Subject: Robot vacuum and mop, 200,000 a year

Hello,

We build floor robots for a large appliance brand. Each autumn they ask us for a lower price, so our present robot no longer earns its place. We need a new robot vacuum and mop at 200,000 a year. Our aim is 150 euros ex works, without the dock.

It must drive under furniture that stands 125 mm off the floor and through a 400 mm gap between chair legs. It should weigh under 5 kg, because people carry it upstairs. It runs at 0.3 m/s with 12,000 Pa of suction, and lasts 45 minutes at full suction. The dust bin holds at least 0.25 litre. It has to reach dust along the skirting on either side, and cross 15 mm door sills.

The mop must scrub with at least 8 N on the floor and leave no dry streak down the middle. On carpet it lifts itself at least 10 mm clear. The robot maps all round itself, also in the dark, and spots shoes and cables ahead.

It will hit furniture at full speed. Allow 140 N from the front, on the body or on whatever stands highest. Expect wet floors, grit and long hair. Owners must be able to clear hair from the main brush without tools.

Our dock is already tooled. Its two charging pins (20 V, 2 A) meet the robot's rear 130 mm apart and 68.5 mm above the floor. Its suction port, 30 x 22 mm, empties the bin from below: centre 25 mm left of the robot's centreline, 260 mm ahead of its rearmost point. The dock also wets the mop, so the robot needs no water tank.

Owners must be able to change the battery with an ordinary screwdriver. Plastic that holds the battery or the charging contacts must be flame class V-0.

Regards,
Head of purchasing, floor care

## Design

**What the house asks of the robot**

Three things compete for the underside: a brush with its suction mouth, two drive wheels and a mop. The dock's port fixes the bin above it, in the front half. The brush therefore goes in front, between the wheels, and the mop behind. A round body 350 mm wide turns out of corners. It leaves 25 mm a side in a 400 mm gap for the side brushes.

At full suction the robot draws about 102 W: the fan 50, the electronics 7, and the drives 27 at their shafts, or 45 at 60% motor efficiency. Forty-five minutes of that is 77 Wh. Eight 18650 cells of 2.5 Ah would give 14.4 V x 5 Ah = 72 Wh, which falls short. Ours hold 3.2 Ah in the same size and cost more: 14.4 V x 6.4 Ah = 92 Wh.

**Seeing all round within 125 mm**

A lidar sunk into the nose would keep the robot flat, but it would see only forward. The height limit allows a turret, so the lidar stands through the lid, which lies at 89 mm, and its cap tops out at 109.6 mm. Two cameras and a fill light behind the front panel look for shoes and cables.

The cap stands on three posts. A 140 N knock 18 mm above their roots gives 140/3 x 18 / 24 mm³ = 35 MPa, against roughly 50 MPa yield for PC-ABS. That leaves out the sharp corner at each root, which needs a fillet and a sum with its notch factor before release. The cage under the cap also slides 1 mm aft on to a switch, so the robot knows it has met a low edge. The bumper moves 4 mm, darkens two light gates, and then lands on pads of the deck.

**Two pads that never leave a streak**

A dragged cloth does not scrub. Two round pads must keep clear of each other, which leaves a dry line. Rounded triangles of constant width solve this. Each pad is 148 mm wide and the axes stand 150 mm apart. Where one corner reaches 80 mm toward the middle, the other pad's flank draws back to 69 mm. The line where they meet swings 11 mm from side to side as they turn, so no strip stays dry.

This works only while the pads stay in phase. Two motors would need sensors and control to hold it. One motor with a shaft at each end, a right-hand and a left-hand worm and two 36-tooth wheels holds it by gearing. It also saves a motor, which the price aim favours.

Friction asks about 6 N x 0.5 x 50 mm = 0.15 N·m a pad, and we allow 0.2. Through 36:1 and a worm efficiency near 0.62, the motor must give 2 x 0.2 / 36 / 0.62 = 0.018 N·m. It is rated 0.022.

**Pressing down and lifting clear**

The whole mop gearbox slides on two steel rods. Its weight, about 6 N by estimate, falls short of 8 N, so two springs add 24.5 mm x 0.13 N/mm = 3.2 N each. That makes about 12 N.

An eccentric with 8 mm of throw lifts the gearbox 12 mm and lets it sink 4 mm into hollows. The lifted load is at most 6 + 9.5 = 15.5 N, which on an 8 mm lever needs 0.12 N·m. The self-locking gearmotor gives 0.2 and holds without current. The chassis floor lies at 20.5 mm so that the plates, whose upper faces rise from 8 to 20 mm, fit under it.

**Wheels, sills and a light tail**

Each 70 mm wheel sits on a 60 mm swing arm that is also its gearbox. Three spur stages give 60:1, and 82 rpm gives 0.3 m/s. The rated 0.25 N·m puts 7 N on the floor at each wheel, close to what a tyre can grip.

The arm's spring pulls 20 N on a 33 mm lever, which is 11 N at the wheel. We estimate at least 12.5 N on each wheel with the mops down, so the arms rest on their stops and the body keeps its height. Over an edge the wheel drops 26 mm and a switch reports it.

The mops push up 109 mm behind the axle, with a moment of 12 N x 109 mm = 1.3 N·m. A battery in the nose would make that worse. It goes in the tail, just ahead of the single caster.

**A brush that sheds hair**

A roller held at both ends winds hair into its bearings. Ours is a cone held only at its thick left end. Its spiral blades carry hair to the free tip, where the suction mouth lies. The price is overhang. The two 686 bearings stand 8 mm apart, so a push at mid-roller loads the nearer one about ten times over. At 5 N from the floor that is about 50 N, against a static rating of roughly 440 N, so the bearing carries it.

The drive needs 0.07 N·m at 1,300 rpm, or 9.5 W, from an 18 W motor through 9.8:1. The unit floats on two pivots, and a silicone bellows joins it to the bin. The guard pulls off past four ramped barbs. The roller then slides off a hexagon, where only a magnet holds it.

Two side brushes reach 62 mm from their axes, 6 mm past the body's sides. Each needs 0.025 N·m at 180 rpm, or 0.5 W, from a 1.5 W motor through 32:1.

**Bin, air and dock**

Air passes the roller, an inlet flap, the bin and its pleated filter, then a bought blower and the rear grille. The dock's suction draws down a second flap, 2 mm thick and preloaded shut. The charging plates are about 40 mm wide, so the robot can charge some 17 mm off centre. Emptying needs it truer: that far off, over half of its opening would miss the dock's port.

**Materials and tools at 200,000 a year**

Almost everything is injection moulded, mostly with 0.6° of draft and walls of 2.5 mm, or about 1.8 mm for gearcases. Shells are ABS or PC-ABS. Chassis, top shell, battery hatch and contact carrier are the V-0 grade, and so is the fan duct, which is welded to the shell. Gearcases are glass-filled nylon, so that shaft centres hold, and gears are acetal. One second-stage gear serves both wheels and the roller, which saves a mould. Shafts are cold headed, and sheet parts stamped. Gaskets are die-cut foam.

Motors, lidar, fan, battery, cameras, sensors and bearings are bought.

**Leads, assembly and service**

One main board lies under the front deck. Leads from the rear run forward beside the wheel housings, with slack at the arms, the roller and the mop lift. All plug in while the board lies open. The upper body's leads share one ten-pole plug, mated through the battery's opening.

Wheel arms, brush drives, roller unit and mop gearbox are built on the bench and lowered into the chassis. The grille, top shell, bumper and bottom cover follow. Roller, guard, mops, battery, bin and lid go on last. The battery lies under the magnetic lid, behind a hatch with two screws.

**Check against the brief**

- Height: met, 109.6 mm. Gap: met, 362 mm over the side brushes.
- Mass: 4.5 kg estimated, to be weighed.
- Speed: met, 0.3 m/s. Suction: the fan is rated 12,000 Pa; at the floor, to be tested.
- Running time: met by calculation, 92 Wh / 102 W = 54 minutes with new cells, to be tested. Cells of 2.5 Ah would stop at 42 minutes.
- Bin: met, about 0.29 litre.
- Skirting: the side brushes meet it on both sides. The pads stop about 20 mm inside the body's sides, so a strip along the wall is not mopped.
- Sills: missed from rest, where we expect about 12 mm. At running speed, 15 mm is to be tested. The controller therefore backs the robot off from a sill that stops it and takes it at 0.3 m/s, which is worth up to 0.3² / (2 x 9.81) = 4.6 mm more climb. If that fails, the tyres need more grip before release; a trial must find the compound and tread, which the model doesn't have yet.
- Scrubbing force: 10 to 12 N calculated, depending on the tail's balance, to be tested. Streak: met by geometry. Lift: met, 12 mm.
- Tail balance is the weak spot. The caster stays down only if the centre of mass lies 30 mm behind the axle, and we estimate 25. If the tail floats, the mops still carry 44 N x 25/109 = 10 N, and a skid under the nose stops it tipping. That doesn't settle it: unless weighing finds the 30 mm, the mop springs must be weaker. At 1.5 N each the mops press with 9 N, which needs only 9 x 109/44 = 22 mm.
- Dry worms would use up the mop motor's whole rating, so their grease matters. It isn't specified yet, and must be chosen for the robot's whole life.
- Knocks: posts calculated at 35 MPa without the notch at their roots, so not yet shown to hold; bumper and turret to be tested at 140 N.
- Mapping and obstacles: sensors provided, to be tested.
- Hair: the brush comes out without tools; met.
- Wet floors and grit: lip seals guard the mop shafts; to be tested.
- Dock: the contacts match, and the robot's 29 x 21 mm opening lies within the dock's port when parked true. How closely the dock centres the robot has to be measured before emptying counts as met. Battery change: met, two cross-head screws.
- V-0: met for chassis, top shell, hatch and contact carrier. Hatch and carrier are fixed to the top shell, so a strict reading asks for V-0 there too, at a higher material price. The foam pad that holds the battery down has no flame class in the model yet, and needs one.
- Volume: the processes suit 200,000 a year.
- Price: not costed, so the 150 euros stay open until the parts list and tools are priced. The single mop motor, the shared gear and the single board serve it.

design.py (build123d, millimetres) builds the pieces and their assembly, and ends with product, the parts list, where each made piece names the folder of its shop programs. Its other words: bodies: what moves as one, the first standing still; joins: how the copies of a body hold; joints: a tree, each at 0 in the pose drawn; stops: copies that meet at the end of a range; couples: gears, screws, belts and cables; followers: pushed along until they touch; rolls: how it runs on the floor; springs: their two ends; cables: drawn only; order: each copy with the way it comes from, and how far; show: about six seconds of the product at work; along: threaded on before the wire is fixed; bends: pressed aside as the other moves; limbs: a latch, tab or flap that bends as part of its piece; yearly: how many are made in a year; spec: the ratings, loads, sizes and flows of such a product; drives: what moves each axis. Part 1 of 5:

FILE: design.py
"""Robot vacuum and mop with two spinning mops, a floating cone roller and a lidar turret. Forward is +y."""

from functools import cache
from math import acos, asin, atan2, cos, degrees, hypot, pi, radians, sin, sqrt, tan

from build123d import *


# ---------------------------------------------------------------- Mouldings and screws
WALL, THIN, RIB = 2.5, 1.8, 2.2  # housings; gearcases and ducts; ribs
DRAFT, SEAT = 0.6, 9  # degrees; the deepest seat without draft
CORNER, THIN_CORNER, SMALL_CORNER = 1.2, 0.9, 0.8  # inside corners: half the wall
SHUT_OFF = 3.5  # degrees, where a mould's steel shuts on steel
BOSS, PILOT, CLEAR = 6, 2.3, 3.2  # for ST2.9 screws
SMALL_BOSS, SMALL_PILOT, SMALL_CLEAR = 4.6, 1.75, 2.4  # for ST2.2 screws
EAR = 2  # thickness under a screw's head
FAR = 200  # beyond the outline

# ---------------------------------------------------------------- Skin
R, HEIGHT, LEAN = 175, 109.6, 1
FLOOR, FLOOR_TOP, FLOOR_R = 20.5, 23.5, 167.5
DECK, DECK_TOP, LEDGE_R, LEDGE_TOP = 82, 85.5, 165.5, 83
LID, LID_TOP, LID_EDGE, LID_FRONT_R, LID_BEVEL_R = 86, 89, 10, 160.5, 150
SEAM, SEAM_Z = 0.3, 73
SHELL_END, SKIRT_END = -4, -8
NOSE, BUMPER_END, BUMP = 5, 1, 4  # the bumper's centre, its ends and its travel
BUMPER_Z, BUMPER_TOP, BUMPER_LIP_R, BUMPER_LIP_Z = 24, 91.4, 164.5, 88.7
STRIP_Z, STRIP_T, STRIP_R, RAMP = 15, 2, 163.5, 6  # RAMP: the run of the slopes that ride up a sill
BUMPER_SCREW_R, BUMPER_SCREW_ANGLES, BUMPER_BOSS_TOP = 168, (10, 27, 60, 87), 32
BELLY, BELLY_TOP, BELLY_RIM, BELLY_R = 10.4, 13, 14.8, 165.3
SKID, SKID_Z, LABEL = (-7, 58, 72, 94), 6.2, (-22, 44, 100, 128)  # left, right, rear, front
GRILLE_TOP, GRILLE_X, GRILLE_TOP_X, GRILLE_FLANGE_X = 44, 134, 125, 122
VENT_D, VENT_PITCH, VENT_ROWS, VENT_ROW, VENT_Z, VENT_COLUMNS = 2.6, 1.45, 5, 3.6, 26.8, 67
DOOR_COLUMNS = (5, 18)  # the slanted columns left out beside the exhaust door
CARRIER_X, CARRIER_Z, CARRIER_TOP, CARRIER_R = 88, 60.5, 76.7, 165
GRIP_X, GRIP_DEPTH = 41, 5.5
PLATE_ANGLE, PLATE_SPAN, PLATE_Z, PLATE_H, PLATE_T, PLATE_R = 22, 12, 68.5, 10, 0.38, 172.8
PLATE_LAND, PLATE_BEND, PLATE_TAB, PLATE_TAB_W = 1.5, 0.4, 5.5, 5
PANEL_X, PANEL_Z, PANEL_TOP, PANEL_CORNER = 84, 40, 80, 12
EYE_Z, EYE_X, EYE_W, EYE_H, EYE_R, BEZEL = 59, 36, 91, 21, 170, 3
SIDE_WINDOW_Y, SIDE_WINDOW_W, SIDE_WINDOW_Z, SIDE_WINDOW_TOP = 40, 17, 31, 55
TURRET_Y, CAP_R, CAP_H, DRUM_R, DRUM_TOP = -6, 39, 7, 31, 102
CAGE_R, CAGE_Z, CAGE_TOP, POST_R, POST_TOP, POST_TAPER = 39, 74, 88, 35.2, 105, 3
TRIM_R, DISH_R, MICROPHONE_R = 47.5, 53, 29
TURRET_BUMP, TURRET_GAP, SHOULDER_D = 1, 1.2, 8.6  # the cage's travel aft, the gap round it, the bosses over its ears
TURRET_SPRING_X, TURRET_SPRING_Y, TURRET_SPRING_Z, TURRET_SWITCH_AT = 47, -13, 78, (50, -29)
BUTTON_Y, BUTTON_W, BUTTON_L, BUTTON_SEAT, BUTTON_Z, BUTTON_PRESS = -69.5, 33, 30, 80, 84.3, 0.4
NOTCH_X, NOTCH_Y, GRIP_RECESS = 19, -94, (31, 5.5)

# ---------------------------------------------------------------- Gear trains: module, pinion, wheel
FIRST, SECOND, THIRD = (0.5, 12, 56), (0.7, 12, 48), (0.8, 13, 42)
ROLLER_FIRST, ROLLER_SECOND = (0.7, 12, 48), (0.8, 13, 32)
BRUSH_FIRST, BRUSH_SECOND = (0.5, 9, 54), (0.5, 10, 54)
PRESSURE_ANGLE, SHIFT, BACKLASH = 20, 0.3, 0.2  # shift and backlash in modules
CASE_SPLIT, CASE_TOP, GEAR_ROOM = 8.2, 14.4, 0.8
PIN_D, PIN_SEAT, PIN_FLOOR, ARM_PIN, ROLLER_PIN = 2, 2.05, 0.8, (-2.4, 13.6), (0, 14)  # the gear pins' ends
PIN_PLAY, PIN_GRIP = 0.6, 0.02  # spare depth in a blind seat, for a pin at the top of its length's tolerance; a pressed pin's interference
LAYER_A, LAYER_B = (2.1, 8.1), (8.3, 12.3)
GEAR_HUB, GEAR_GATE_R, GATE_GROOVE_W, GATE_ROOM = 6.8, 2.8, 2, 0.5  # the gate's vestige on a gear's hub runs in a groove of the cover
BEARING_683, BEARING_686, BEARING_688 = (3, 4.3, 7, 3), (6, 8.2, 13, 5), (8, 10.6, 16, 5)  # bore, inner ring, outside, width
NOSE_D, NOSE_L = 17, 11.2  # the bearing boss of a gearcase
AXLE_D, KNURL_D, SHAFT_TOP, AXLE_END, SPINDLE_END, SPINDLE_AF, COLLAR = 6, 5, 8, -22, -28, 5, 1.5
HEXAGON_START = -20
GLUE, SEAT_PLAY, CRUSH = 0.1, 0.08, 0.09  # play in a glued seat and in a bearing's; the interference of its ribs
GRIP = 0.08  # interference of a moulded hub or seat

# ---------------------------------------------------------------- Wheels
WHEEL_D, WHEEL_W, WHEEL_Y, TRACK, RIM_D, TREADS, TREAD_DEPTH = 70, 22, 24, 264, 58, 20, 2.2
ARM_X, PIVOT_Z, DROP = 144, 40, 26
SLEEVE_D, JOURNAL_D, SLEEVE_L, TRUNNION_D = 30.6, 28.4, 27.5, 8
LEVER_W, LEVER_T, LEVER_H, LEVER_EYE, ANCHOR_Y, ANCHOR_D = 10, 3.2, 40, (1.5, 34), 48, 5
LEVER_LEAN = DROP / 2  # it leans back as far as it swings forward, so that the spring stays level
STEP_X, STEP_Z, STOP_RIBS = 143.9, 65, (6, 12)  # the housing is lower over the gearcase, which bears on two ribs
ARM_EARS = [(14, 21), (56, 24), (36, -24)]
WELL_IN, WELL_OUT, WELL_REAR, WELL_FRONT, ROOF = 119.5, 158.9, -52, 61.5, 71.3
HOUSING_SCREWS = [(113, 10), (113, 52), (140, -58.5), (147, 67.5)]
DROP_SWITCH_X, DROP_SWITCH_Y, SWITCH_HOLES, SWITCH_H, SWITCH_TRAVEL = 138.5, -23.7, 6.5, 5.8, 1.5
FINGER_AT, FINGER_D, FINGER_L = (-2.5, 37.6), 3.6, 12  # on the lever: it presses the switch in the last 2 degrees of the drop
WHEEL_MOTOR, ROLLER_MOTOR, BRUSH_MOTOR = (24.4, 31, 17), (27.7, 38, 16), (24.4, 13, 16)  # diameter, length, screw pitch
CASTER_Y, CASTER_R, CASTER_D, CASTER_W, TRAIL, STEM_D, STEM_TOP, CASTER_PIN = -151, 19, 16, 12, 6, 7, 30, 3
CASTER_SKID, CASTER_THROAT = 3.2, 2.4  # the lowest point of the cheeks; the slots that the pin snaps through
JAW_T, JAW_SLIT, JAW_ROOT = 1.7, 1.2, 14.6  # the spring jaw ahead of each seat of the pin, between two slits

# ---------------------------------------------------------------- Roller
ROLLER_X, ROLLER_Y, ROLLER_Z, CONE = -85, 32, 20.2, 2  # the axis at the housing's left face; half-angle
ROLLER_START, ROLLER_END, CORE_R, BLADE_R, BLADES, TWIST = 4, 159, 13, 20, 6, 60
HUB_END, DRIVE_RISE = 40, 15
HOOD_R, HOOD_Z, HOOD_END, HOOD_BOSSES = 22, 4.5, 103, [(-7, 19.5), (-20, -4)]
HOOD_EARS, HOOD_EAR_W = (-60, 80), 14
MOUTH_X, MOUTH_Y, MOUTH_W, MOUTH_L, MOUTH_TOP = 76, 55, 32, 12, 42
BELLOWS_SQUEEZE = 2  # 1 is left when the roller has sunk to its stop
FLOAT_Y, FLOAT_Z, FLOAT, FLOAT_SINK, FLOAT_PIN, SADDLES, SADDLE_SCREW = 76, 27, 8, 1.5, 6, (-103, 103.5), 7
GUARD_Z, LATCHES, LATCH_W, LATCH_Z, BARB, GUARD_BARB = 2.5, (-25, 35), 12, 18, 0.6, 0.9
GUARD_HEEL, GUARD_NOSE, GUARD_RAMP = 52, 69.5, 26  # it slopes up from behind the mouth; 18 degrees at the top of the float
ROLLER_EARS = [(4, 18.5), (-11, -13.5)]

# ---------------------------------------------------------------- Side brushes
BRUSH_X, BRUSH_Y, BRUSH_HEADING, BRUSH_KEY = 119, 98, -41, 48  # BRUSH_KEY: the turn of the driving square
BRUSH_HUB_R, BRUSH_ARM, BRUSH_REACH, BRUSH_SLOPE, BRUSH_Z = 14, 30, 62, 18, 8.2
ARM_T, TUFT_T, TUFT_W, TUFT_ROOT = 2.8, 0.7, 3, 7  # TUFT_ROOT: its depth in the arm
BRUSH_CASE_R, BRUSH_CASE_H, BRUSH_COVER_T, BRUSH_SQUARE = 16.3, 8.5, 1.6, 4.2
BRUSH_LAYER_A, BRUSH_LAYER_B = (5.6, 8.1), (1.9, 5)
BRUSH_EARS = [(-16, -13), (-16, 13)]

# ---------------------------------------------------------------- Mops
MOP_X, MOP_Y, MOP_LIFT = 75, -85, 12
MOP_LOBE, PAD_CORNER, PAD_T, PAD_TUFTS, MOP_PLATE_CORNER, MOP_PHASE = 41, 39, 4.5, 66, 33, -20
MOP_EYE_LOBE, MOP_EYE_CORNER = 17, 9
MOP_PLATE_Z, MOP_PLATE_TOP, MOP_HUB_TOP = 5.2, 8, 19
MOP_SHAFT_D, MOP_SHAFT_Z, MOP_FLAT, MOP_FLAT_L = 8, 7, 3.2, 12.5
WORM_MODULE, WORM_D, WORM_L, WORM_TEETH, WORM_WHEEL_W, WORM_Z = 0.8, 6.4, 12, 36, 5, 44.5
WORM_SHAFT_D, WORM_NECK_D, WORM_NECK, WORM_SHAFT_X = 3, 4.2, 8.2, 36.8  # WORM_NECK: from the worm's middle to each shoulder
WORM_FLANGE_D, WORM_FLANGE_T, WORM_RIB, WORM_PLAY = 8.1, 0.8, 2.6, 0.15  # of its bearings F683, and the ribs that hold them
MOP_MOTOR_D, MOP_MOTOR_L, MOP_MOTOR_SHAFT, COUPLING_X, COUPLING_L = 30, 48, 3.17, 29, 15
MOP_MOTOR_FLATS, MOP_LEAD_X, MOP_LEAD_D, SHAFT_FLAT, SHAFT_FLAT_L = 28, 22, 3.4, 0.5, 8  # SHAFT_FLAT: the depth of the flats in the couplings
TRAY_H, TRAY_END, MOP_BEARING_GAP, SEAL_D, SEAL_L = 17, 90, 6.3, 14, 4
SKIRT_D, SKIRT_Z, TRAY_DOWELS, DOWEL_D = 17.2, 9.5, [(32, 5.5)], 2.5
TRAY_SCREWS, GUIDES = [(52, 2), (75, -21.5), (36, 29.7)], [(40, 2)]  # from the line of the mop axes
GUIDE_D, GUIDE_FOOT, GUIDE_BOSS_TOP, GUIDE_H, GUIDE_SLOT = 5, 22.5, 29.2, 11, 1.2  # the left guide runs in a slot
GUIDE_COLLAR_D, GUIDE_SEAT, GUIDE_COLLAR_T, GUIDE_TOP = 8.5, 76, 1.5, 81.4  # the spring bears under the rod's collar
CAM_Y, CAM_R, CAM_W, SHELF_Z, SHELF_X = -89.8, 12.5, 7, 53, 12
LIFT_MOTOR_Y, LIFT_SCREWS, LIFT_FOOT, LIFT_SHAFT_D = -100.3, (-11, 32), 31, 4
VANE_X, VANE_Y, VANE_T, GATE_SLOT = 52, -52, 1.5, 3.2

# ---------------------------------------------------------------- Air
BIN_X, BIN_REAR, BIN_FRONT, BIN_Z, BIN_TOP, BIN_CORNER = 103, 45, 120, 54.8, 83, 18
BIN_LATCH_Y, BIN_LATCH_Z, BIN_EDGE = 82, 72, 1.8
BIN_GATE_W, BIN_GATE_H, BIN_GATE_PROUD = 10, 4, 1  # a land on the rear wall keeps the gate's vestige off the lid's gasket
GASKET_T, GASKET_GAP, GASKET_RIM = 3, 2, 3.5  # foam, squeezed by a third
BIN_ROOM = (4, 2.1, 0.2)  # in its well: at the ends, behind and in front
OUTLET_X, OUTLET_W, OUTLET_Z, OUTLET_TOP = -69, 44, 64, 77.4
FILTER_X, FILTER_W, FILTER_T, PLEATS = -52, 88, 13, 17
CHUTE_X, CHUTE_Y, CHUTE_W, CHUTE_L = -25, 84.5, 30, 22
PORT_W, PORT_L, CHUTE_FLAP_T, CHUTE_PRELOAD = 24, 11, 2, 0.6  # the flap's seat rises toward its tip, and keeps it bent shut
INLET_FLAP_W, CHUTE_FLAP_W, FLAP_L, FLAP_T, INLET_TOP = 36, 29, 21, 1, 64
PEG_D, PEG_HEAD_D, PEG_HEAD_H = 3, 5, 0.8
FAN_X, FAN_Y, FAN_Z, FAN_TOP, FAN_INLET, FAN_FEET_R = -64, -23.5, 45.6, 60.6, 24, 27
VOLUTE, NOZZLE_W, NOZZLE_Y, IMPELLER_D, FAN_BLADES = (32.5, 41), 14, -56, 60, 11
DUCT_Z, DUCT_W, DUCT_REAR, MOUNT_Z = 62, 54, -44, 43.6
EXHAUST_SCREWS, EXHAUST_EAR, EXHAUST_LOW = [(-128.5, -88), (-66, -153)], 31, 47

# ---------------------------------------------------------------- Electrics
BATTERY_Y, BATTERY_Z, BATTERY_L, BATTERY_W, CRADLES, POCKET_TOP = -127, 35, 134, 38, (-50, 50), 62
HATCH_X, HATCH_T, HATCH_SEAT, HATCH_SCREWS = 82, 2, 81.2, [(76, -132)]
DECK_PLUG_AT, DECK_SOCKET, DECK_PLUG, DECK_SOCKET_Z = (75.5, -119), (7.5, 13, 9), (6, 11.5, 5), 50  # mated through the battery's opening
BOARD_Z, BOARD_T = 29, 1.6
BOARD_OUTLINE = [(-68, 98.5), (-7, 98.5), (-7, 68), (96, 68), (96, 93), (68, 93), (68, 142), (-68, 142)]
BOARD_SCREWS, BOARD_REST = [(-63, 103.5), (-63, 137), (63, 137), (91, 73), (-2, 73)], (58, 100)
CHIP_Y, CHIP_W, CHIP_H, THERMAL_PAD, THERMAL_GAP = 122, 19, 2.5, 2, 1.5
SPREADER_W, SPREADER_L, SPREADER_T, SPREADER_FIN, SPREADER_SCREW = 60, 24, 1.9, 16, 19
BRACKET_Y, BRACKET_T, BRACKET_Z, BRACKET_FOOT, BRACKET_LEG, BRACKET_SCREWS = 160, 1.9, 31, 146, 25, [(18, 151)]
SHEET_BEND = 2
SPEAKER_AT, SPEAKER_D, CARPET_AT, CARPET_D, RECEIVER_Y = (70, -22), 36, (82, 98), 16, -165
CLIFFS, SENSOR_RIM, PLUG_SLOT = [(38, 147, -15), (137, 73, -63)], 4, (7.5, 5)  # the slot passes a four-pole plug
BUMP_GATE_X, BUMP_GATE_Y, BUMP_SPRING_X, BUMP_SPRING_Z, BUMP_SPRING_Y, BUMP_SPRING_L = 42, 158, 60, 29, 147, 16
GATE_SCREW, GATE_EAR = (9, -2), 4.8
ANTENNA_AT, WALL_SENSOR_Y, WALL_SENSOR_Z = (-133, 40), 38, 47.5  # both on the wheel housings
SOCKETS = {  # on the main board: x, y, turn
    "left wheel": (-63.5, 119.5, 90), "fan": (-56, 113.8, 90), "left brush": (-56, 127, 90), "roller": (-48.5, 102.5, 0), "left cliff": (-38, 103, 0),
    "left bumper": (-53, 138, 0), "left front cliff": (-42, 138, 0), "left camera": (-22.75, 138, 0), "antenna": (-12, 136.5, 0), "light": (0, 138, 0),
    "right camera": (25.25, 138, 0), "right front cliff": (42, 138, 0), "right bumper": (53, 138, 0),
    "right brush": (63.5, 129.5, 90), "right cliff": (63.5, 120.5, 90), "wall": (63.5, 110.5, 90), "carpet": (63.5, 100.5, 90), "right wheel": (63.5, 86.5, 90),
    "battery": (88, 86, 90), "mop": (37.5, 72.5, 0), "charge": (29.5, 72.5, 0), "lift": (21, 72.5, 0), "lift gate": (11.5, 72.5, 0),
    "receiver": (16, 81, 0), "speaker": (7.5, 81, 0), "lidar": (-0.6, 89, 0), "button": (-1.5, 97, 0),
}

# ---------------------------------------------------------------- Fastening of the shells
POSTS, POST_H = [(141, -74), (25, -154), (78, 138)], 72
MAGNETS, MAGNET_D, MAGNET_H = [(120, -85), (57, 132)], 6, 3
MAGNET_BOSS, MAGNET_CUP = 9, 10.4  # the cups only clear the lid's bosses; the trim ring locates the lid
STRIP_PEGS, BELLY_SCREWS = [(100, 124)], [(62, 127), (113, 30)]
LIDAR_SCREW_R, LIDAR_Z, LIDAR_EAR = 45, 60, 3.2
FRONT_WALL_X, FRONT_WALL_Y, FRONT_WALL_Z = 53, 70, 37  # behind the bumper
RIB_TOP, DECK_RIB = 43, 76.5
FLOOR_RIBS = [(-18, -2, 114, -2), (-17, -2, -17, -45), (8, -2, 8, -45), (-18, -44.5, 9, -44.5), (-17, -23, 8, -23), (8, -9, 44, -9), (97, -2, 97, -137), (97, -60, 130, -60),
              (97, -88, 143, -88), (97, -112, 123, -112), (120, -60, 120, -113), (69, -127, 97, -127), (83, -127, 83, -146), (-152, -65, -123, -65), (-137, -84, -137, -97),
              (-38, -93, -38, -107), (-39, -93, -23, -93)]
DAMS = [(-118, -2, -17, -2, 35), (-93, 95.5, -41, 95.5, 35), (-9, 66.5, 55, 66.5, RIB_TOP), (54, 66.5, 96, 66.5, 33)]  # round the roller's opening
LANE_RIB = (109.8, 16, 109.8, 38, 72)  # it keeps the harness from under the bin's well as the shell closes
DECK_RIBS = [(-130, -104, 130, -104), (-155, -58, -24, -58), (24, -58, 155, -58), (-104, -131, -104, 41), (104, -131, 104, 41),
             (-60, -104, -60, -58), (60, -104, 60, 41), (60, -6, 104, -6), (-125, -103, -125, 108), (125, -103, 125, 108), (-148, 76, -108.5, 76), (108.5, 76, 148, 76),
             (-46, 122, -46, 154), (46, 122, 46, 154), (-46, 144, 46, 144)]

# ---------------------------------------------------------------- Springs: wire, outside, active coils, free length
WHEEL_SPRING = (1, 9, 36, 40)  # its lengths are the coil's, without the hooks; the robot's weight keeps the arm on its stop
MOP_SPRING, BUMPER_SPRING = (0.5, 8, 10, 45), (0.4, 6, 8, 21)


def centres(stage):
    """The centre distance of a spur stage."""
    return stage[0] * (stage[1] + stage[2]) / 2


def ratio(*stages):
    return stages[0][2] / stages[0][1] * (ratio(*stages[1:]) if stages[1:] else 1)


def polar(r, angle, at=(0, 0)):
    return at[0] + r * cos(radians(angle)), at[1] + r * sin(radians(angle))


def both(spots, y=0):
    """Each spot on the right, then each on the left."""
    return [(side * spot[0], spot[1] + y) for side in (1, -1) for spot in spots]


def wall_r(z):
    """The radius of the leaning side wall."""
    return R - (z - BUMPER_Z) * tan(radians(LEAN))


ARM_PINS = (centres(FIRST), centres(FIRST) + centres(SECOND))
ARM_L = ARM_PINS[1] + centres(THIRD)
ARM_DIP = degrees(asin((PIVOT_Z - WHEEL_D / 2) / ARM_L))
PIVOT_Y = WHEEL_Y - ARM_L * cos(radians(ARM_DIP))
LEVER_X = ARM_X + CASE_SPLIT - LEVER_T / 2
ROOF_TOP = ROOF + WALL
EYE_Y, SPRING_Z = polar(hypot(*LEVER_EYE), degrees(atan2(*LEVER_EYE[::-1])) + LEVER_LEAN, (PIVOT_Y, PIVOT_Z))
WHEEL_SPRING_Y = EYE_Y + 5
TURRET_TABS = (TURRET_SPRING_Y + BUMP_SPRING_L, TURRET_SWITCH_AT[1] + 5.6)  # the faces that meet the spring and the switch
WHEEL_SPRING_L = ANCHOR_Y - ANCHOR_D / 2 - WHEEL_SPRING_Y
LATCH_FACE, FLOAT_ARM = HOOD_R + WALL + 1.2, SADDLES[1] - SMALL_BOSS / 2 - 0.4
HOOD_REST = FLOOR_TOP + FLOAT_Y * tan(radians(FLOAT_SINK))
DRIVE_L = centres(ROLLER_FIRST) + centres(ROLLER_SECOND)
BRUSH_L = centres(BRUSH_FIRST) + centres(BRUSH_SECOND)
WORM_Y = (WORM_D + WORM_MODULE * WORM_TEETH) / 2
WORM_LEAD = pi * WORM_MODULE
LEAD_ANGLE = degrees(atan2(WORM_MODULE, WORM_D))
WORM_WHEEL_LEAD = pi * WORM_D * WORM_TEETH
MOP_SINK = WORM_Z - TRAY_H - FLOOR_TOP  # the mops can sink so far, so that the floor takes their springs' force
SHELF_REAR = CAM_Y - MOP_Y - CAM_W / 2 - 0.3
CAM_THROW = (MOP_LIFT + MOP_SINK) / 2
CAM_Z = SHELF_Z - MOP_SINK + CAM_THROW - CAM_R
CAM_TOUCH = degrees(acos(1 - MOP_SINK / CAM_THROW))  # from its lowest, the cam meets the shelf after this turn
MOP_SPRING_Z = WORM_Z + GUIDE_H
MOP_SHAFT_L = WORM_Z + MOP_BEARING_GAP + BEARING_686[3] - MOP_SHAFT_Z
BOARD_TOP = BOARD_Z + BOARD_T
SPREADER_Z = BOARD_TOP + CHIP_H + THERMAL_GAP
BATTERY_TOP = BATTERY_Z + BATTERY_W
WELL_Z = BIN_Z - WALL
BIN_RIM = BIN_TOP - GASKET_GAP
OUTLET_MIDDLE = (OUTLET_Z + OUTLET_TOP) / 2
BUMPER_SCREWS = both([polar(BUMPER_SCREW_R, 90 - angle, (0, NOSE)) for angle in BUMPER_SCREW_ANGLES])
LIDAR_SCREWS = [polar(LIDAR_SCREW_R, 45 + 90 * k) for k in range(4)]
FAN_FEET = [polar(FAN_FEET_R, 30 + 120 * k) for k in range(3)]
SADDLE_SCREWS = [(x, FLOAT_Y + side * SADDLE_SCREW) for x in SADDLES for side in (1, -1)]
COVER_SCREWS = [*both(STRIP_PEGS), *both(BELLY_SCREWS), (0, -14)]
VANE_SCREW = (VANE_X, VANE_Y + 13)
GATE_SCREWS = [(x + GATE_SCREW[0], y + GATE_SCREW[1]) for x, y in both([(BUMP_GATE_X, BUMP_GATE_Y)])]

SIDE, REAR = Plane.YZ, Plane.XZ  # sketch planes; lengths run toward +x and toward -y
ARMS = [Location(Plane((side * ARM_X, PIVOT_Y, PIVOT_Z), (0, cos(radians(ARM_DIP)), -sin(radians(ARM_DIP))), (side, 0, 0))) for side in (1, -1)]
ROLLER = Location(Plane((ROLLER_X, ROLLER_Y, ROLLER_Z), (0, -1, 0), (-cos(radians(CONE)), 0, sin(radians(CONE)))))
DRIVE = ROLLER * Rot(0, 0, -DRIVE_RISE) * Pos(-DRIVE_L, 0, 0)
BRUSH_DRIVES = [Pos(side * BRUSH_X, BRUSH_Y, FLOOR_TOP) * Rot(0, 0, -90 + side * (90 + BRUSH_HEADING)) * Pos(-BRUSH_L, 0, 0) for side in (1, -1)]
BRUSH_SCREWS = [(drive * Pos(x, y, 0)).position for drive in BRUSH_DRIVES for x, y in BRUSH_EARS]


# ================================================================ Sketches and features


def disc(d, *spots):
    with BuildSketch() as sketch:
        with Locations(*(spots or [(0, 0)])):
            Circle(d / 2)
    return sketch.sketch


def figure(points, r=0):
    """A polygon with corners of radius r; a third number gives a corner its own."""
    turn = sum(a[0] * b[1] - a[1] * b[0] for a, b in zip(points, [*points[1:], points[0]]))
    points = list(points if turn > 0 else points[::-1])
    corners = [Vector(p[0], p[1]) for p in points]
    bends = [rounded(corners[k - 1], corners[k], corners[(k + 1) % len(points)], p[2] if len(p) > 2 else r) for k, p in enumerate(points)]
    edges = []
    for bend, following in zip(bends, [*bends[1:], bends[0]]):
        if len(bend) > 1:
            edges.append(Edge.make_three_point_arc(*bend))
        if (following[0] - bend[-1]).length > 1e-6:
            edges.append(Edge.make_line(bend[-1], following[0]))
    return Sketch([Face(Wire(edges))])


def rounded(before, corner, after, r):
    """The start, middle and end of the arc that rounds a corner."""
    if not r:
        return [corner]
    back, on = (before - corner).normalized(), (after - corner).normalized()
    half = radians(back.get_angle(on)) / 2
    return [corner + back * (r / tan(half)), corner + (back + on).normalized() * (r / sin(half) - r), corner + on * (r / tan(half))]


def slab(x0, x1, y0, y1, r=0):
    return figure([(x0, y0), (x1, y0), (x1, y1), (x0, y1)], r)


def tile(w, h, *spots, r=0):
    with BuildSketch() as sketch:
        with Locations(*(spots or [(0, 0)])):
            RectangleRounded(w, h, r) if r else Rectangle(w, h)
    return sketch.sketch


def chain(*circles):
    """Circles (x, y, radius), each joined to the next by their tangents."""
    with BuildSketch() as sketch:
        for (x0, y0, r0), (x1, y1, r1) in zip(circles, circles[1:]):
            way, spread = degrees(atan2(y1 - y0, x1 - x0)), degrees(acos((r0 - r1) / hypot(x1 - x0, y1 - y0)))
            a, b = polar(r0, way - spread, (x0, y0)), polar(r1, way - spread, (x1, y1))
            c, d = polar(r1, way + spread, (x1, y1)), polar(r0, way + spread, (x0, y0))
            with BuildLine():
                Line(a, b)
                ThreePointArc(b, polar(r1, way, (x1, y1)), c)
                Line(c, d)
                ThreePointArc(d, polar(r0, way + 180, (x0, y0)), a)
            make_face()
    return sketch.sketch


def eased(sketch, r):
    """The sketch with its sharp corners rounded."""
    edges = sketch.wire().order_edges()
    kinks = [after @ 0 for before, after in zip([edges[-1], *edges], edges) if (before % 1).get_angle(after % 0) > 5]
    return Sketch([sketch.face().fillet_2d(r, [sketch.vertices().sort_by_distance(kink)[0] for kink in kinks])])


def prisms(sketch, start, end, draft=0, plane=Plane.XY, r=0):
    """The sketch drawn from start to end, narrowing toward end by its draft; r rounds the edges of that end."""
    root = Plane(plane.offset(start).origin, z_dir=plane.z_dir * (1 if end > start else -1))
    solids = [Solid.extrude(plane.offset(start) * face, plane.z_dir * (end - start)) for face in sketch.faces()]
    sides = lambda solid: [face for face in solid.faces() if abs(face.normal_at().dot(plane.z_dir)) < 0.5]
    solids = [solid.draft(sides(solid), root, draft) for solid in solids] if draft else solids
    return [solid.fillet(r, solid.faces().sort_by(Axis(root.origin, root.z_dir))[-1].edges()) for solid in solids] if r else solids


def rooted(solids, root, r):
    """Ribs, walls or bosses that stand on a level face, with a fillet round their feet."""
    plate = prisms(tile(2 * FAR, 2 * FAR), root, root + (1 if solids[0].center().Z < root else -1))[0]
    joined = plate.fuse(*solids)
    feet = [edge for edge in joined.edges().filter_by_position(Axis.Z, root - 0.01, root + 0.01) if edge.center().length < FAR]
    return (joined.fillet(r, feet) - plate).solids()


def pad(sketch, start, end, draft=0, plane=Plane.XY, r=0):
    add(prisms(sketch, start, end, draft, plane, r))


def pocket(sketch, start, end, draft=0, plane=Plane.XY, r=0):
    add(prisms(sketch, start, end, draft, plane, r), mode=Mode.SUBTRACT)


def trim(sketch, start, end, draft=0, plane=Plane.XY):
    add(prisms(sketch, start, end, draft, plane), mode=Mode.INTERSECT)


def lathe(profile, *spots, plane=Plane.XY, mode=Mode.ADD):
    """A profile of (radius, height) revolved at each spot."""
    solid = Solid.revolve(Plane.XZ * figure(profile).face(), 360, Axis.Z)
    add([plane.location * Pos(x, y) * solid for x, y in spots or [(0, 0)]], mode=mode)


def pads(*groups, mode=Mode.ADD):
    """Several groups of solids as one feature."""
    add([solid for group in groups for solid in group], mode=mode)


def pockets(*groups):
    pads(*groups, mode=Mode.SUBTRACT)


def boss_row(spots, root, top, d=BOSS, hole=PILOT, floor=None):
    """The outsides of like screw bosses, and their cores, down to floor or to their root."""
    floor = root if floor is None else floor
    outsides = prisms(disc(d + abs(top - root) * 2 * tan(radians(DRAFT)), *spots), root, top, DRAFT)
    return outsides, prisms(disc(hole, *spots), top, floor, DRAFT if abs(top - floor) > SEAT else 0)


def boss_table(*rows):
    pads(*[outsides for outsides, _ in rows])
    pockets(*[cores for _, cores in rows])


def bosses(spots, root, top, d=BOSS, hole=PILOT, floor=None):
    boss_table(boss_row(spots, root, top, d, hole, floor))


def band(outside, inside, z0, z1, centre=0, mode=Mode.ADD):
    """A ring between two depths under the side wall's face."""
    lathe([(wall_r(z0) - inside, z0), (wall_r(z0) - outside, z0), (wall_r(z1) - outside, z1), (wall_r(z1) - inside, z1)], (0, centre), mode=mode)


def teeth(module, count, shift=0, turn=0):
    """An involute gear with a tooth on +x, turned by so many pitches."""
    involute = lambda angle: tan(angle) - angle
    pitch, pressure = module * count / 2, radians(PRESSURE_ANGLE)
    base, tip, root = pitch * cos(pressure), pitch + module * (1 + min(shift, 0.2)), pitch - module * (1.25 - shift)
    half = (pi / 2 + 2 * shift * tan(pressure) - BACKLASH / 2) / count + involute(pressure)
    foot, step = max(base, root), 360 / count
    flank = [(r, degrees(half - involute(acos(base / r)))) for r in (foot, foot * 0.6 + tip * 0.4, tip)]
    edges = []
    for at in ((k + turn) * step for k in range(count)):
        rise, fall = [polar(r, at - a) for r, a in flank], [polar(r, at + a) for r, a in flank[::-1]]
        gap = [polar(root, at + flank[0][1]), polar(root, at + step / 2), polar(root, at + step - flank[0][1])]
        edges += [Edge.make_three_point_arc(*points) for points in (rise, (rise[2], polar(tip, at), fall[0]), fall, gap)]
        if foot > root:
            edges += [Edge.make_line(fall[2], gap[0]), Edge.make_line(gap[2], polar(foot, at + step - flank[0][1]))]
    return Sketch([Face(Wire(edges))])


def pinion(stage):
    return teeth(stage[0], stage[1], SHIFT)


def gear_wheel(stage):
    return teeth(stage[0], stage[2], -SHIFT, 0.5)


def tip_r(stage):
    return stage[0] * (stage[2] / 2 + 1 - SHIFT)


def flatted(d, flat):
    """A round with one flat, so far from its centre."""
    return disc(d) - slab(flat, d, -d, d)


def lobed(lobe, corner):
    """A rounded triangle of constant width, with a corner on +x."""
    flank = lobe * sqrt(3) + corner
    with BuildSketch() as sketch:
        with BuildLine():
            for angle in (0, 120, 240):
                CenterArc(polar(lobe, angle), corner, angle - 30, 60)
                CenterArc(polar(lobe, angle), flank, angle + 150, 60)
        make_face()
    return sketch.sketch


def handed(shape, side, plane=Plane.YZ):
    """The right-hand piece, or its mirror image for the left."""
    with BuildPart() as part:
        add(shape)
        if side < 0:
            mirror(about=plane, mode=Mode.REPLACE)
    return part.part


# ================================================================ Skin

AHEAD = slab(-FAR, FAR, SHELL_END, FAR)
BEHIND = slab(-FAR, FAR, -FAR, SHELL_END)


def crown(inset, z0):
    """The profile of the lid's rounded edge down to z0, inset from the outside."""
    top = LID_TOP - inset
    return [(wall_r(z0) - inset, z0), (wall_r(top) - inset, top, LID_EDGE - inset), (0, top)]


def grille_outline(grow=0):
    return figure([(-GRILLE_X - grow, FLOOR_TOP), (GRILLE_X + grow, FLOOR_TOP), (GRILLE_TOP_X + grow, GRILLE_TOP + grow, 3), (-GRILLE_TOP_X - grow, GRILLE_TOP + grow, 3)])


def notch_outline(inset=0):
    return slab(-NOTCH_X + inset, NOTCH_X - inset, NOTCH_Y + inset, TURRET_Y - TRIM_R + 8, 4)


def lid_nose():
    with BuildPart() as part:
        lathe([(0, LID), (LID_BEVEL_R + 3, LID), (LID_FRONT_R, LID - 2), (LID_FRONT_R, LID_TOP - 2.4, 0.8), (LID_BEVEL_R, LID_TOP), (0, LID_TOP)], (0, NOSE))
        pocket(slab(-FAR, FAR, -FAR, SKIRT_END), 0, FAR)
        pocket(slab(-FAR, FAR, -FAR, SHELL_END + SEAM), 0, LID)
    return part.part


def skirt_end(grow=0):
    """What the lid's skirt leaves to the shell beside the bumper gap, seen from the side."""
    end, low = SKIRT_END + grow, SEAM_Z - grow
    return figure([(end - 12, 60), (FAR, 60), (FAR, 100), (end, 100), (end, low, 5 + grow), (end - 12, low)])


def carrier_notch():
    """Under its corners the sides lean, for the mould's shut-off."""
    top, r = CARRIER_TOP + SEAM, 3
    half = lambda z: CARRIER_X + SEAM + (top - r - z) * tan(radians(SHUT_OFF))
    return figure([(-half(CARRIER_Z), CARRIER_Z), (half(CARRIER_Z), CARRIER_Z), (half(top), top, r), (-half(top), top, r)])


def make_lid():
    with BuildPart() as part:
        lathe([*crown(0, SEAM_Z), *crown(LID_TOP - LID, SEAM_Z)[::-1]])
        pocket(skirt_end(), -FAR, FAR, plane=SIDE)
        add(lid_nose())
        pocket(carrier_notch(), 100, FAR, plane=REAR)
        lathe([(0, 80), (TRIM_R + SEAM, 80), (TRIM_R + SEAM, LID + 1.5), (DISH_R, LID_TOP), (0, LID_TOP)], (0, TURRET_Y), mode=Mode.SUBTRACT)
        pocket(notch_outline(), LID - 1, LID_TOP + 0.1, -12)
        bosses(both(MAGNETS), LID, LID - MAGNET_H, MAGNET_BOSS, MAGNET_D + GLUE)
        pad(tile(WALL, 30, (CHUTE_X, CHUTE_Y), (MOUTH_X, MOUTH_Y + 12)), LID, BIN_TOP + WALL + 0.1)  # they hold the bin down on its seals
    return part.part


def bin_outline(grow=0, room=(0, 0, 0)):
    x, rear, front = BIN_X + room[0] + grow, BIN_REAR - room[1] - grow, BIN_FRONT + room[2] + grow
    return figure([(-x, rear, 4 + grow), (x, rear, 4 + grow), (x, front, BIN_CORNER + grow), (-x, front, BIN_CORNER + grow)])


def chute_outline(grow=0):
    return tile(CHUTE_W + 2 * grow, CHUTE_L + 2 * grow, (CHUTE_X, CHUTE_Y), r=1.9 + grow)


def bumper_stops():
    """Three pads on the deck's edge, which take a knock at the end of the bumper's travel."""
    face = disc(2 * (wall_r(LEDGE_TOP) - WALL - 0.08), (0, NOSE - BUMP)) - disc(2 * LEDGE_R - 4, (0, NOSE))
    return face & tile(20, FAR, *[(x, FAR / 2) for x in (-PANEL_X - 14, 0, PANEL_X + 14)])


def deck_nose():
    with BuildPart() as part:
        top = [(0, DECK_TOP), (LID_BEVEL_R + 2, DECK_TOP), (LID_FRONT_R, LEDGE_TOP), (LEDGE_R, LEDGE_TOP)]
        lathe([*top, *[(r, z + DECK - DECK_TOP) for r, z in top[::-1]]], (0, NOSE))
        pocket(BEHIND, 0, FAR)
    return part.part


def shell_cheeks():
    """The shell's ends, which rise flush with the lid beside the bumper gap."""
    with BuildPart() as part:
        lathe([*crown(0, SEAM_Z - 1), *crown(4.5, SEAM_Z - 1)[::-1]])
        trim(skirt_end(SEAM), -FAR, FAR, plane=SIDE)
        pocket(slab(-LID_FRONT_R - SEAM, LID_FRONT_R + SEAM, -FAR, FAR) + AHEAD, 0, FAR)
    return part.part


def front_wall():
    """The fixed wall behind the bumper, open for the cameras."""
    with BuildPart() as part:
        top, under = LEDGE_TOP - 1, LEDGE_TOP + DECK - DECK_TOP
        root = [(LEDGE_R - 4.5, top), (LEDGE_R - 4.5, under), (LEDGE_R - 2.9, under, CORNER)]
        lathe([(LEDGE_R - 2.4, FRONT_WALL_Z), (LEDGE_R - 0.5, FRONT_WALL_Z), (LEDGE_R, top), *root], (0, NOSE))
        trim(tile(120, 120, *both([(FRONT_WALL_X + 60, FRONT_WALL_Y + 60)])), top, FRONT_WALL_Z, DRAFT)
    return part.part


def bin_well():
    """The outside of the bin's well, under the deck."""
    return prisms(bin_outline(WALL, BIN_ROOM), BIN_TOP + 1, WELL_Z, 1, r=WALL)[0]


def well_outlet():
    """The way for the air through the well's rear wall."""
    return prisms(tile(OUTLET_W + 3.2, 8, (OUTLET_X, BIN_REAR - 3.5)), WELL_Z, OUTLET_TOP, SHUT_OFF)[0]


def floated(y, z):
    """Where a point of the roller module lies at the top of its float."""
    return polar(hypot(y - FLOAT_Y, z - FLOAT_Z), degrees(atan2(z - FLOAT_Z, y - FLOAT_Y)) - FLOAT, (FLOAT_Y, FLOAT_Z))


def hatch_outline(grow=0):
    front, rear = BATTERY_Y + BATTERY_W / 2 + 2.7 + grow, BATTERY_Y - BATTERY_W / 2 - 2.7 - grow
    side = [(HATCH_X + grow, front), (HATCH_X + grow, rear + 11), (HATCH_X - 11 + grow, rear)]
    return figure([*side, *[(-x, y) for x, y in side[::-1]]], 3 + grow)


def make_battery_hatch():
    """Under the lid; its ribs hold the pack down on a foam pad."""
    under, spots = DECK_TOP - HATCH_T, both(HATCH_SCREWS)
    with BuildPart() as part:
        pad(hatch_outline(), under, DECK_TOP)
        pad(disc(9, *spots), under, HATCH_SEAT)
        pocket(disc(6, *spots), DECK_TOP, HATCH_SEAT + EAR)
        pocket(disc(CLEAR, *spots), HATCH_SEAT, DECK_TOP)
        across = prisms(tile(THIN, BATTERY_W - 12, *[(x, BATTERY_Y) for x in (*CRADLES, 0)]), under, BATTERY_TOP + GASKET_GAP, DRAFT)
        add(rooted([*across, *prisms(tile(BATTERY_L - 10, THIN, (0, BATTERY_Y)), under, under - 5, DRAFT)], under, THIN_CORNER))
    return part.part

def make_top_shell():
    """The rear wall and the inner deck with the bin's well."""
    step, inset = SEAM_Z - SEAM, LID_TOP - DECK_TOP
    with BuildPart() as part:
        outside = [(R, FLOOR_TOP), (wall_r(step), step), (wall_r(step) - inset, step, THIN_CORNER), *crown(inset, step)[1:]]
        inside = [(wall_r(FLOOR_TOP) - WALL, FLOOR_TOP), (wall_r(step - WALL) - WALL, step - WALL, CORNER), *crown(LID_TOP - DECK, step - WALL)]
        lathe([*outside, *inside[::-1]])
        pocket(AHEAD, 0, FAR)
        add([deck_nose(), *shell_cheeks().solids(), *front_wall().solids()])
        pad(bumper_stops(), PANEL_TOP + 1.7, LEDGE_TOP)
        pad(tile(17, WALL, *both([(158, SHELL_END - 1)])), DECK + 1, LEDGE_TOP + DECK - DECK_TOP, DRAFT)
        add(rooted([rib(*line, DECK_RIB, DECK + 1) for line in DECK_RIBS], DECK, THIN_CORNER))
        pocket(grille_outline(SEAM / 2), 100, FAR, plane=REAR)
        pocket(slab(-CARRIER_X - SEAM / 2, CARRIER_X + SEAM / 2, -FAR, -100) - disc(2 * CARRIER_R), CARRIER_Z + 4, 95, -DRAFT)
        pocket(slab(-CARRIER_X - SEAM / 2, CARRIER_X + SEAM / 2, CARRIER_Z - SEAM / 2, CARRIER_Z + 8, 3.5), 100, FAR, plane=REAR)

        # The bin's well, with ways for the dirt, the air and the dock's emptying
        add(rooted([bin_well()], DECK, CORNER))
        pocket(bin_outline(0, BIN_ROOM), DECK_TOP, BIN_Z, 1, r=CORNER)
        pockets(prisms(tile(MOUTH_W + 13, MOUTH_L + 13, (MOUTH_X, MOUTH_Y + 1.5), r=5), WELL_Z, BIN_Z + CORNER),
                prisms(chute_outline(GASKET_T + 1.5), WELL_Z, BIN_Z),
                [well_outlet()])

        # The button's seat
        pad(tile(BUTTON_W + 5.4, BUTTON_L + 5.4, (0, BUTTON_Y), r=5), DECK, BUTTON_SEAT - WALL, 1)
        pockets(prisms(tile(BUTTON_W + 1.2, BUTTON_L + 1.2, (0, BUTTON_Y), r=3), DECK_TOP, BUTTON_SEAT, 1),
                prisms(tile(DECK_PLUG[0] + 0.5, DECK_PLUG[1] + 1, (10, BUTTON_Y), r=1), BUTTON_SEAT - WALL, BUTTON_SEAT))
        pad(tile(2.6, 16, *both([(BUTTON_W / 2 - 0.2, BUTTON_Y)])), BUTTON_SEAT, BUTTON_Z - BUTTON_PRESS - 0.3, DRAFT)  # they catch a press on its edge

        # The channel of the turret's spring, and the pegs of its switch
        x, y, low = TURRET_SPRING_X, TURRET_SPRING_Y, CAGE_Z + 0.5
        pads(prisms(slab(x - 5, x + 5, y - WALL, y + 11) - slab(x - 3.2, x + 3.2, y, y + 11), DECK, low, DRAFT),
             prisms(disc(2, *[(TURRET_SWITCH_AT[0] + way * SWITCH_HOLES / 2, TURRET_SWITCH_AT[1] - 1.5) for way in (1, -1)]), DECK, DECK - 3))

        # The battery's opening, with a notch for its plug and the deck's
        stems, pilots = boss_row(both(HATCH_SCREWS), HATCH_SEAT - EAR, HATCH_SEAT - 8.4)
        pads(prisms(disc(13, *both(HATCH_SCREWS)), DECK, HATCH_SEAT - EAR, DRAFT), stems)
        pockets(prisms(hatch_outline(SEAM), DECK_TOP, DECK_TOP - HATCH_T),
                prisms(disc(9.6, *both(HATCH_SCREWS)), DECK_TOP, HATCH_SEAT),
                prisms(disc(PILOT, *both(HATCH_SCREWS)), HATCH_SEAT, HATCH_SEAT - EAR), pilots,
                prisms(tile(BATTERY_L + 2, BATTERY_W + 2, (0, BATTERY_Y), r=1) + slab(BATTERY_L / 2 - 10, HATCH_X - 2, BATTERY_Y + 2, BATTERY_Y + BATTERY_W / 2 + 1, 2), DECK, DECK_TOP))

        # Magnet cups, screw bosses, seats of the mop guides, and stops
        cup, r = LID - MAGNET_H, MAGNET_CUP / 2
        lathe([(0, cup - 4.8), (4.6, cup - 4.8), (4.7, cup - 2), (r + 2, cup - 2), (r + 2.1, DECK), (0, DECK)], *both(MAGNETS))
        lathe([(0, cup - MAGNET_H), ((MAGNET_D + GLUE) / 2, cup - MAGNET_H), ((MAGNET_D + GLUE) / 2, cup), (r, cup), (r + 0.1, DECK_TOP), (0, DECK_TOP)], *both(MAGNETS), mode=Mode.SUBTRACT)
        spots = [(x, y + TURRET_Y) for x, y in LIDAR_SCREWS]  # the lidar is screwed to these bosses, and the cage slides between it and their shoulders
        shoulders = rooted(prisms(disc(SHOULDER_D, *spots), DECK, CAGE_Z + LIDAR_EAR + 0.2, DRAFT), DECK, THIN_CORNER)
        mouth = GUIDE_SEAT + GUIDE_COLLAR_T + 0.6
        boss_table(boss_row(both(POSTS), DECK, POST_H),
                   ([*shoulders, *prisms(disc(BOSS, *spots), CAGE_Z + LIDAR_EAR + 0.2, CAGE_Z)], prisms(disc(PILOT, *spots), CAGE_Z, DECK_TOP - 1, DRAFT)),
                   boss_row(both(GUIDES, MOP_Y), DECK, mouth, 9, GUIDE_D + 0.3))
        lathe([(0, mouth), (GUIDE_D / 2 + 1.1, mouth), (GUIDE_D / 2, mouth + 1.1), (0, mouth + 1.1)], *both(GUIDES, MOP_Y), mode=Mode.SUBTRACT)
        stop = floated(ROLLER_Y, ROLLER_Z)
        pads(prisms(tile(WALL, 10, *both([(24, MOP_Y + WORM_Y)])), DECK, WORM_Z + TRAY_H + MOP_LIFT, DRAFT),
             prisms(tile(8, WALL, *both([(DROP_SWITCH_X, DROP_SWITCH_Y + 1.5)])), DECK, ROOF_TOP + SWITCH_H + 0.2),  # they keep the drop switches on their pegs
             rooted(prisms(tile(WALL, 24, *both([(STEP_X, sum(STOP_RIBS) / 2)])), DECK, ROOF_TOP + 0.2, DRAFT), DECK, THIN_CORNER),  # they pass a tread on the lid down to the wheels
             rooted(prisms(tile(WALL + 0.6, 14, (40, stop[0] + 4)), DECK, stop[1] + HOOD_R + WALL, DRAFT), DECK, THIN_CORNER))

        # The turret's opening
        pocket(disc(2 * (CAGE_R + TURRET_GAP), (0, TURRET_Y)), DECK - 1, DECK_TOP)
    return part.part


def vents():
    """The grille's holes, all cored along y, each narrowed so that it shows round; eight-sided."""
    holes = []
    for row in range(VENT_ROWS):
        for column in range(VENT_COLUMNS - row):
            if column - 1 not in DOOR_COLUMNS:
                angle = radians((column + (row - VENT_COLUMNS + 1) / 2) * VENT_PITCH)
                corners = [polar(VENT_D / 2 + 0.1, 22.5 + 45 * k) for k in range(8)]
                hole = figure([(R * sin(angle) + x * cos(angle), VENT_Z + row * VENT_ROW + z) for x, z in corners])
                holes += prisms(hole, R * cos(angle) + 1.5, R * cos(angle) - 8, 1, REAR)
    return holes


def door_outline(grow=0):
    edge = lambda column, z: R * sin(radians((column + 1 + ((z - VENT_Z) / VENT_ROW - VENT_COLUMNS + 1) / 2) * VENT_PITCH))
    low, high, (left, right) = FLOOR_TOP + 1 - grow, GRILLE_TOP - 0.8 + grow, DOOR_COLUMNS
    return figure([(edge(left, low) - grow, low), (edge(right, low) + grow, low), (edge(right, high) + grow, high), (edge(left, high) - grow, high)], 2 + grow)


def door_seam():
    with BuildPart() as part:
        band(-1, 0.4, FLOOR_TOP, GRILLE_TOP)
        trim(door_outline(SEAM) - door_outline(-SEAM), 100, FAR, plane=REAR)
    return part.part


def grille_flange():
    with BuildPart() as part:
        band(WALL + 0.1, WALL + 1.5, GRILLE_TOP - 1.3, GRILLE_TOP + 3)
        r = wall_r(GRILLE_TOP) - WALL
        lathe([(r + 1.5, GRILLE_TOP - 1.3), (r + 1.5, GRILLE_TOP - 0.5), (r - 0.2, GRILLE_TOP + 0.05), (r - 1.47, GRILLE_TOP + 0.05), (r - 1.47, GRILLE_TOP - 1.3)])
        trim(slab(-GRILLE_FLANGE_X, GRILLE_FLANGE_X, 0, FAR), 100, FAR, plane=REAR)
    return part.part


def grille_blank():
    with BuildPart() as part:
        low, high = wall_r(FLOOR_TOP), wall_r(GRILLE_TOP)
        lathe([(low - WALL, FLOOR_TOP), (low, FLOOR_TOP + 0.1), (high, GRILLE_TOP - 0.1), (high - WALL, GRILLE_TOP)])
        trim(grille_outline(), 100, FAR, plane=REAR)
        add(grille_flange())
        add(door_seam(), mode=Mode.SUBTRACT)
    return part.part


def make_grille():
    with BuildPart() as part:
        add(grille_blank())
        add(vents(), mode=Mode.SUBTRACT)
    return part.part


def sunk(outline, outside, inside, draft=0):
    """What lies within an outline, seen from behind, between two depths under the rear wall."""
    with BuildPart() as part:
        band(outside, inside, 50, 85)
        trim(outline, R + 2, 120, draft, REAR)
    return part.part


PLATE_X = (PLATE_R * sin(radians(PLATE_ANGLE - PLATE_SPAN / 2)) - PLATE_LAND, PLATE_R * sin(radians(PLATE_ANGLE + PLATE_SPAN / 2)) + PLATE_LAND)


def make_contact_carrier():
    """Holds the charging plates, with the finger grip for the lid between them."""
    seat = wall_r(PLATE_Z) - PLATE_R + PLATE_T
    with BuildPart() as part:
        add(sunk(slab(-CARRIER_X, CARRIER_X, CARRIER_Z, CARRIER_TOP, 3.5), 0, seat + THIN, DRAFT))
        add(sunk(slab(-GRIP_X - 2, GRIP_X + 2, CARRIER_Z + 1, CARRIER_TOP, 2), 1, GRIP_DEPTH + THIN, DRAFT))
        add(sunk(slab(-CARRIER_X + 4, CARRIER_X - 4, CARRIER_Z - 5, CARRIER_Z + 1), WALL + 0.04, seat + THIN, DRAFT))
        add(sunk(slab(-GRIP_X, GRIP_X, CARRIER_Z + 3, 84, 3), -1, GRIP_DEPTH, 3), mode=Mode.SUBTRACT)
        for side in (1, -1):
            add(plate_recess(side), mode=Mode.SUBTRACT)
            pocket(tile(3.4, PLATE_TAB_W + 0.4, *[(side * (x - 0.5), PLATE_Z) for x in PLATE_X]), 120, FAR, plane=REAR)
    return part.part


def plate_recess(side):
    with BuildPart() as part:
        pad(disc(2 * R + 4) - disc(2 * (PLATE_R - PLATE_T)), 50, 85)
        trim(slab(side * (PLATE_X[0] - 2.6), side * (PLATE_X[1] + 2.6), PLATE_Z - 6.7, PLATE_Z + 6.7, 3), R + 2, 130, 1, REAR)
    return part.part


def plate_section():
    """The charging plate seen from above: an arc, a land and a tab at each end."""
    half, inner = PLATE_SPAN / 2, PLATE_R - PLATE_T
    end = figure([(0, -PLATE_R), (PLATE_LAND + PLATE_BEND + PLATE_T, -PLATE_R, PLATE_BEND + PLATE_T), (PLATE_LAND + PLATE_BEND + PLATE_T, PLATE_TAB - PLATE_R),
                  (PLATE_LAND + PLATE_BEND, PLATE_TAB - PLATE_R), (PLATE_LAND + PLATE_BEND, -inner, PLATE_BEND), (0, -inner)])
    arc = (disc(2 * PLATE_R) - disc(2 * inner)) & figure([(0, 0), polar(FAR, -90 - half), polar(FAR, -90 + half)])
    return arc + Rot(0, 0, half) * end + Rot(0, 0, -half) * end.mirror(Plane.YZ)


def make_charging_plate():
    half = PLATE_SPAN / 2
    with BuildPart() as part:
        pad(plate_section(), -PLATE_H / 2, PLATE_H / 2)
        shoulder = [(PLATE_LAND - 0.5, PLATE_TAB_W / 2), (6, PLATE_TAB_W / 2), (6, 8), (-2, 8), (-2, PLATE_H / 2), (PLATE_LAND - 0.5, PLATE_H / 2, 0.9)]
        for side in (1, -1):
            for up in (1, -1):
                pocket(figure([(side * p[0], up * p[1], *p[2:]) for p in shoulder]), 160, 180, plane=REAR.rotated((0, 0, side * half)))
    return part.part


def panel_outline(grow=0):
    return slab(-PANEL_X - grow, PANEL_X + grow, PANEL_Z - grow, PANEL_TOP + grow, PANEL_CORNER + grow)


def eye_outline(grow=0):
    return tile(EYE_W + 2 * grow, EYE_H + 2 * grow, (0, EYE_Z), r=6.5 + grow)


def side_window_outline(grow=0):
    return slab(SIDE_WINDOW_Y - SIDE_WINDOW_W / 2 - grow, SIDE_WINDOW_Y + SIDE_WINDOW_W / 2 + grow, SIDE_WINDOW_Z - grow, SIDE_WINDOW_TOP + grow, 4 + grow)


def bumper_fittings():
    """Screw bosses, spring seats and the vanes of the light gates."""
    with BuildPart() as part:
        for x, y in BUMPER_SCREWS:
            pad(disc(SMALL_BOSS + 0.2, (x, y)), BUMPER_BOSS_TOP, BUMPER_Z, DRAFT)
            pad(Pos(x, y) * Rot(0, 0, degrees(atan2(y - NOSE, x))) * slab(0, 8, -0.9, 0.9), BUMPER_BOSS_TOP, BUMPER_Z, DRAFT)
        seat = BUMP_SPRING_Y + BUMP_SPRING_L
        pad(tile(7, WALL, *both([(BUMP_SPRING_X, seat + WALL / 2)])), BUMPER_BOSS_TOP, BUMPER_Z, DRAFT)
        pad(tile(WALL, 10, *both([(BUMP_SPRING_X, seat + 6)])), BUMPER_BOSS_TOP, BUMPER_Z, DRAFT)
        pad(disc(4, *both([(BUMP_SPRING_X, BUMP_SPRING_Z)])), -seat - 0.5, 3 - seat, 3, REAR)
        pad(tile(VANE_T, 14, *both([(BUMP_GATE_X, BUMP_GATE_Y + 11)])), BUMPER_BOSS_TOP, BUMPER_Z + 2, DRAFT)
        trim(disc(2 * R - 2.4, (0, NOSE)), 0, FAR)
    return part.part


def make_bumper():
    with BuildPart() as part:
        outside = [(R, BUMPER_Z), (wall_r(BUMPER_TOP), BUMPER_TOP + 0.6, 5), (BUMPER_LIP_R, BUMPER_TOP - 0.8)]
        inside = [(BUMPER_LIP_R, BUMPER_LIP_Z), (wall_r(BUMPER_LIP_Z - 0.3) - WALL, BUMPER_LIP_Z - 0.3, 2.5), (R - WALL, BUMPER_Z)]
        section = Plane.XZ * figure([*outside, *inside]).face()
        ends = [Pos(0, NOSE) * Rot(0, 0, angle) * section for angle in (LEAN, 180 - LEAN)]
        add(Solid.revolve(ends[0], 180 - 2 * LEAN, Axis((0, NOSE, 0), (0, 0, 1))))
        add([Solid.extrude(end, (*polar(10, side * LEAN - 90), 0)) for end, side in zip(ends, (1, -1))])  # straight ends
        pocket(slab(-FAR, FAR, -FAR, BUMPER_END), BUMPER_Z, 95, -DRAFT)
        add(bumper_fittings())
        pocket(disc(SMALL_PILOT, *BUMPER_SCREWS), BUMPER_Z, BUMPER_BOSS_TOP - 1.5)
        pocket(panel_outline(SEAM / 2), -100, -FAR, plane=REAR)
        pocket(side_window_outline(SEAM / 2), 100, FAR, plane=SIDE)
    return part.part


STRIP_SKIN = [(R - RAMP, STRIP_Z, 1.5), (R - 0.02, BUMPER_Z - 2), (R, BUMPER_Z)]


def make_bumper_strip():
    """Screwed under the bumper; its two tabs ride on pegs of the chassis and limit the travel."""
    with BuildPart() as part:
        top = STRIP_Z + STRIP_T
        pad(disc(8, *BUMPER_SCREWS), top - 1, BUMPER_Z, 1)
        lathe([(0, STRIP_Z), (R - RAMP - 0.5, STRIP_Z), (R - 0.5, BUMPER_Z - 2), (R - 0.5, BUMPER_Z + 1), (0, BUMPER_Z + 1)], (0, NOSE), mode=Mode.INTERSECT)
        lathe([(STRIP_R, STRIP_Z), *STRIP_SKIN, (R - WALL, BUMPER_Z), (R - WALL, BUMPER_Z - 2.4, CORNER), (R - RAMP - 0.3, top, CORNER), (STRIP_R, top)], (0, NOSE))
        pocket(slab(-FAR, FAR, -FAR, BUMPER_END), STRIP_Z, BUMPER_Z, -DRAFT)
        pad((tile(14, 28, *both(STRIP_PEGS, 8), r=4) + slab(-FAR, FAR, NOSE + STRIP_R - 7, FAR)) & disc(2 * STRIP_R + 4, (0, NOSE)), STRIP_Z, top)
        pocket(tile(BOSS + 0.5, BOSS + BUMP, *both(STRIP_PEGS, BUMP / 2), r=2.9), STRIP_Z, top)
        lathe([(0, STRIP_Z), (2.5, STRIP_Z), (2.4, BUMPER_Z - 1.6), (SMALL_CLEAR / 2, BUMPER_Z - 1.6), (SMALL_CLEAR / 2, BUMPER_Z), (0, BUMPER_Z)], *BUMPER_SCREWS, mode=Mode.SUBTRACT)
    return part.part


def raised(outline, outside, inside, plane=REAR, way=-1):
    """What lies within an outline between two depths under the bumper's face."""
    with BuildPart() as part:
        band(outside, inside, BUMPER_Z, 85, NOSE)
        trim(outline, way * 120, way * FAR, plane=plane)
    return part.part


def make_camera_panel():
    with BuildPart() as part:
        add(raised(panel_outline(), 0, WALL + 0.5))
        add(raised(panel_outline(1.5) - panel_outline(-1.5), WALL, WALL + 1.4))
        add(raised(eye_outline(BEZEL + 2.5), 1, 4.4))
        pocket(eye_outline(1), -150, -FAR, plane=REAR)
        mouth = [edge for edge in part.faces().filter_by(GeomType.CONE).sort_by(SortBy.AREA)[-1].inner_wires()[0].edges()]
        chamfer(mouth, BEZEL)
    return part.part


def make_camera_window():
    with BuildPart() as part:
        pad(eye_outline(), -BRACKET_Y, -FAR, DRAFT, REAR)
        trim(disc(2 * EYE_R, (0, NOSE)), 0, FAR)
        add(window_room(), mode=Mode.SUBTRACT)
        pocket(disc(12, *both([(EYE_X, EYE_Z)])) + tile(42, 4.4, (0, EYE_Z), r=2), -BRACKET_Y, -FAR, plane=REAR)
    return part.part
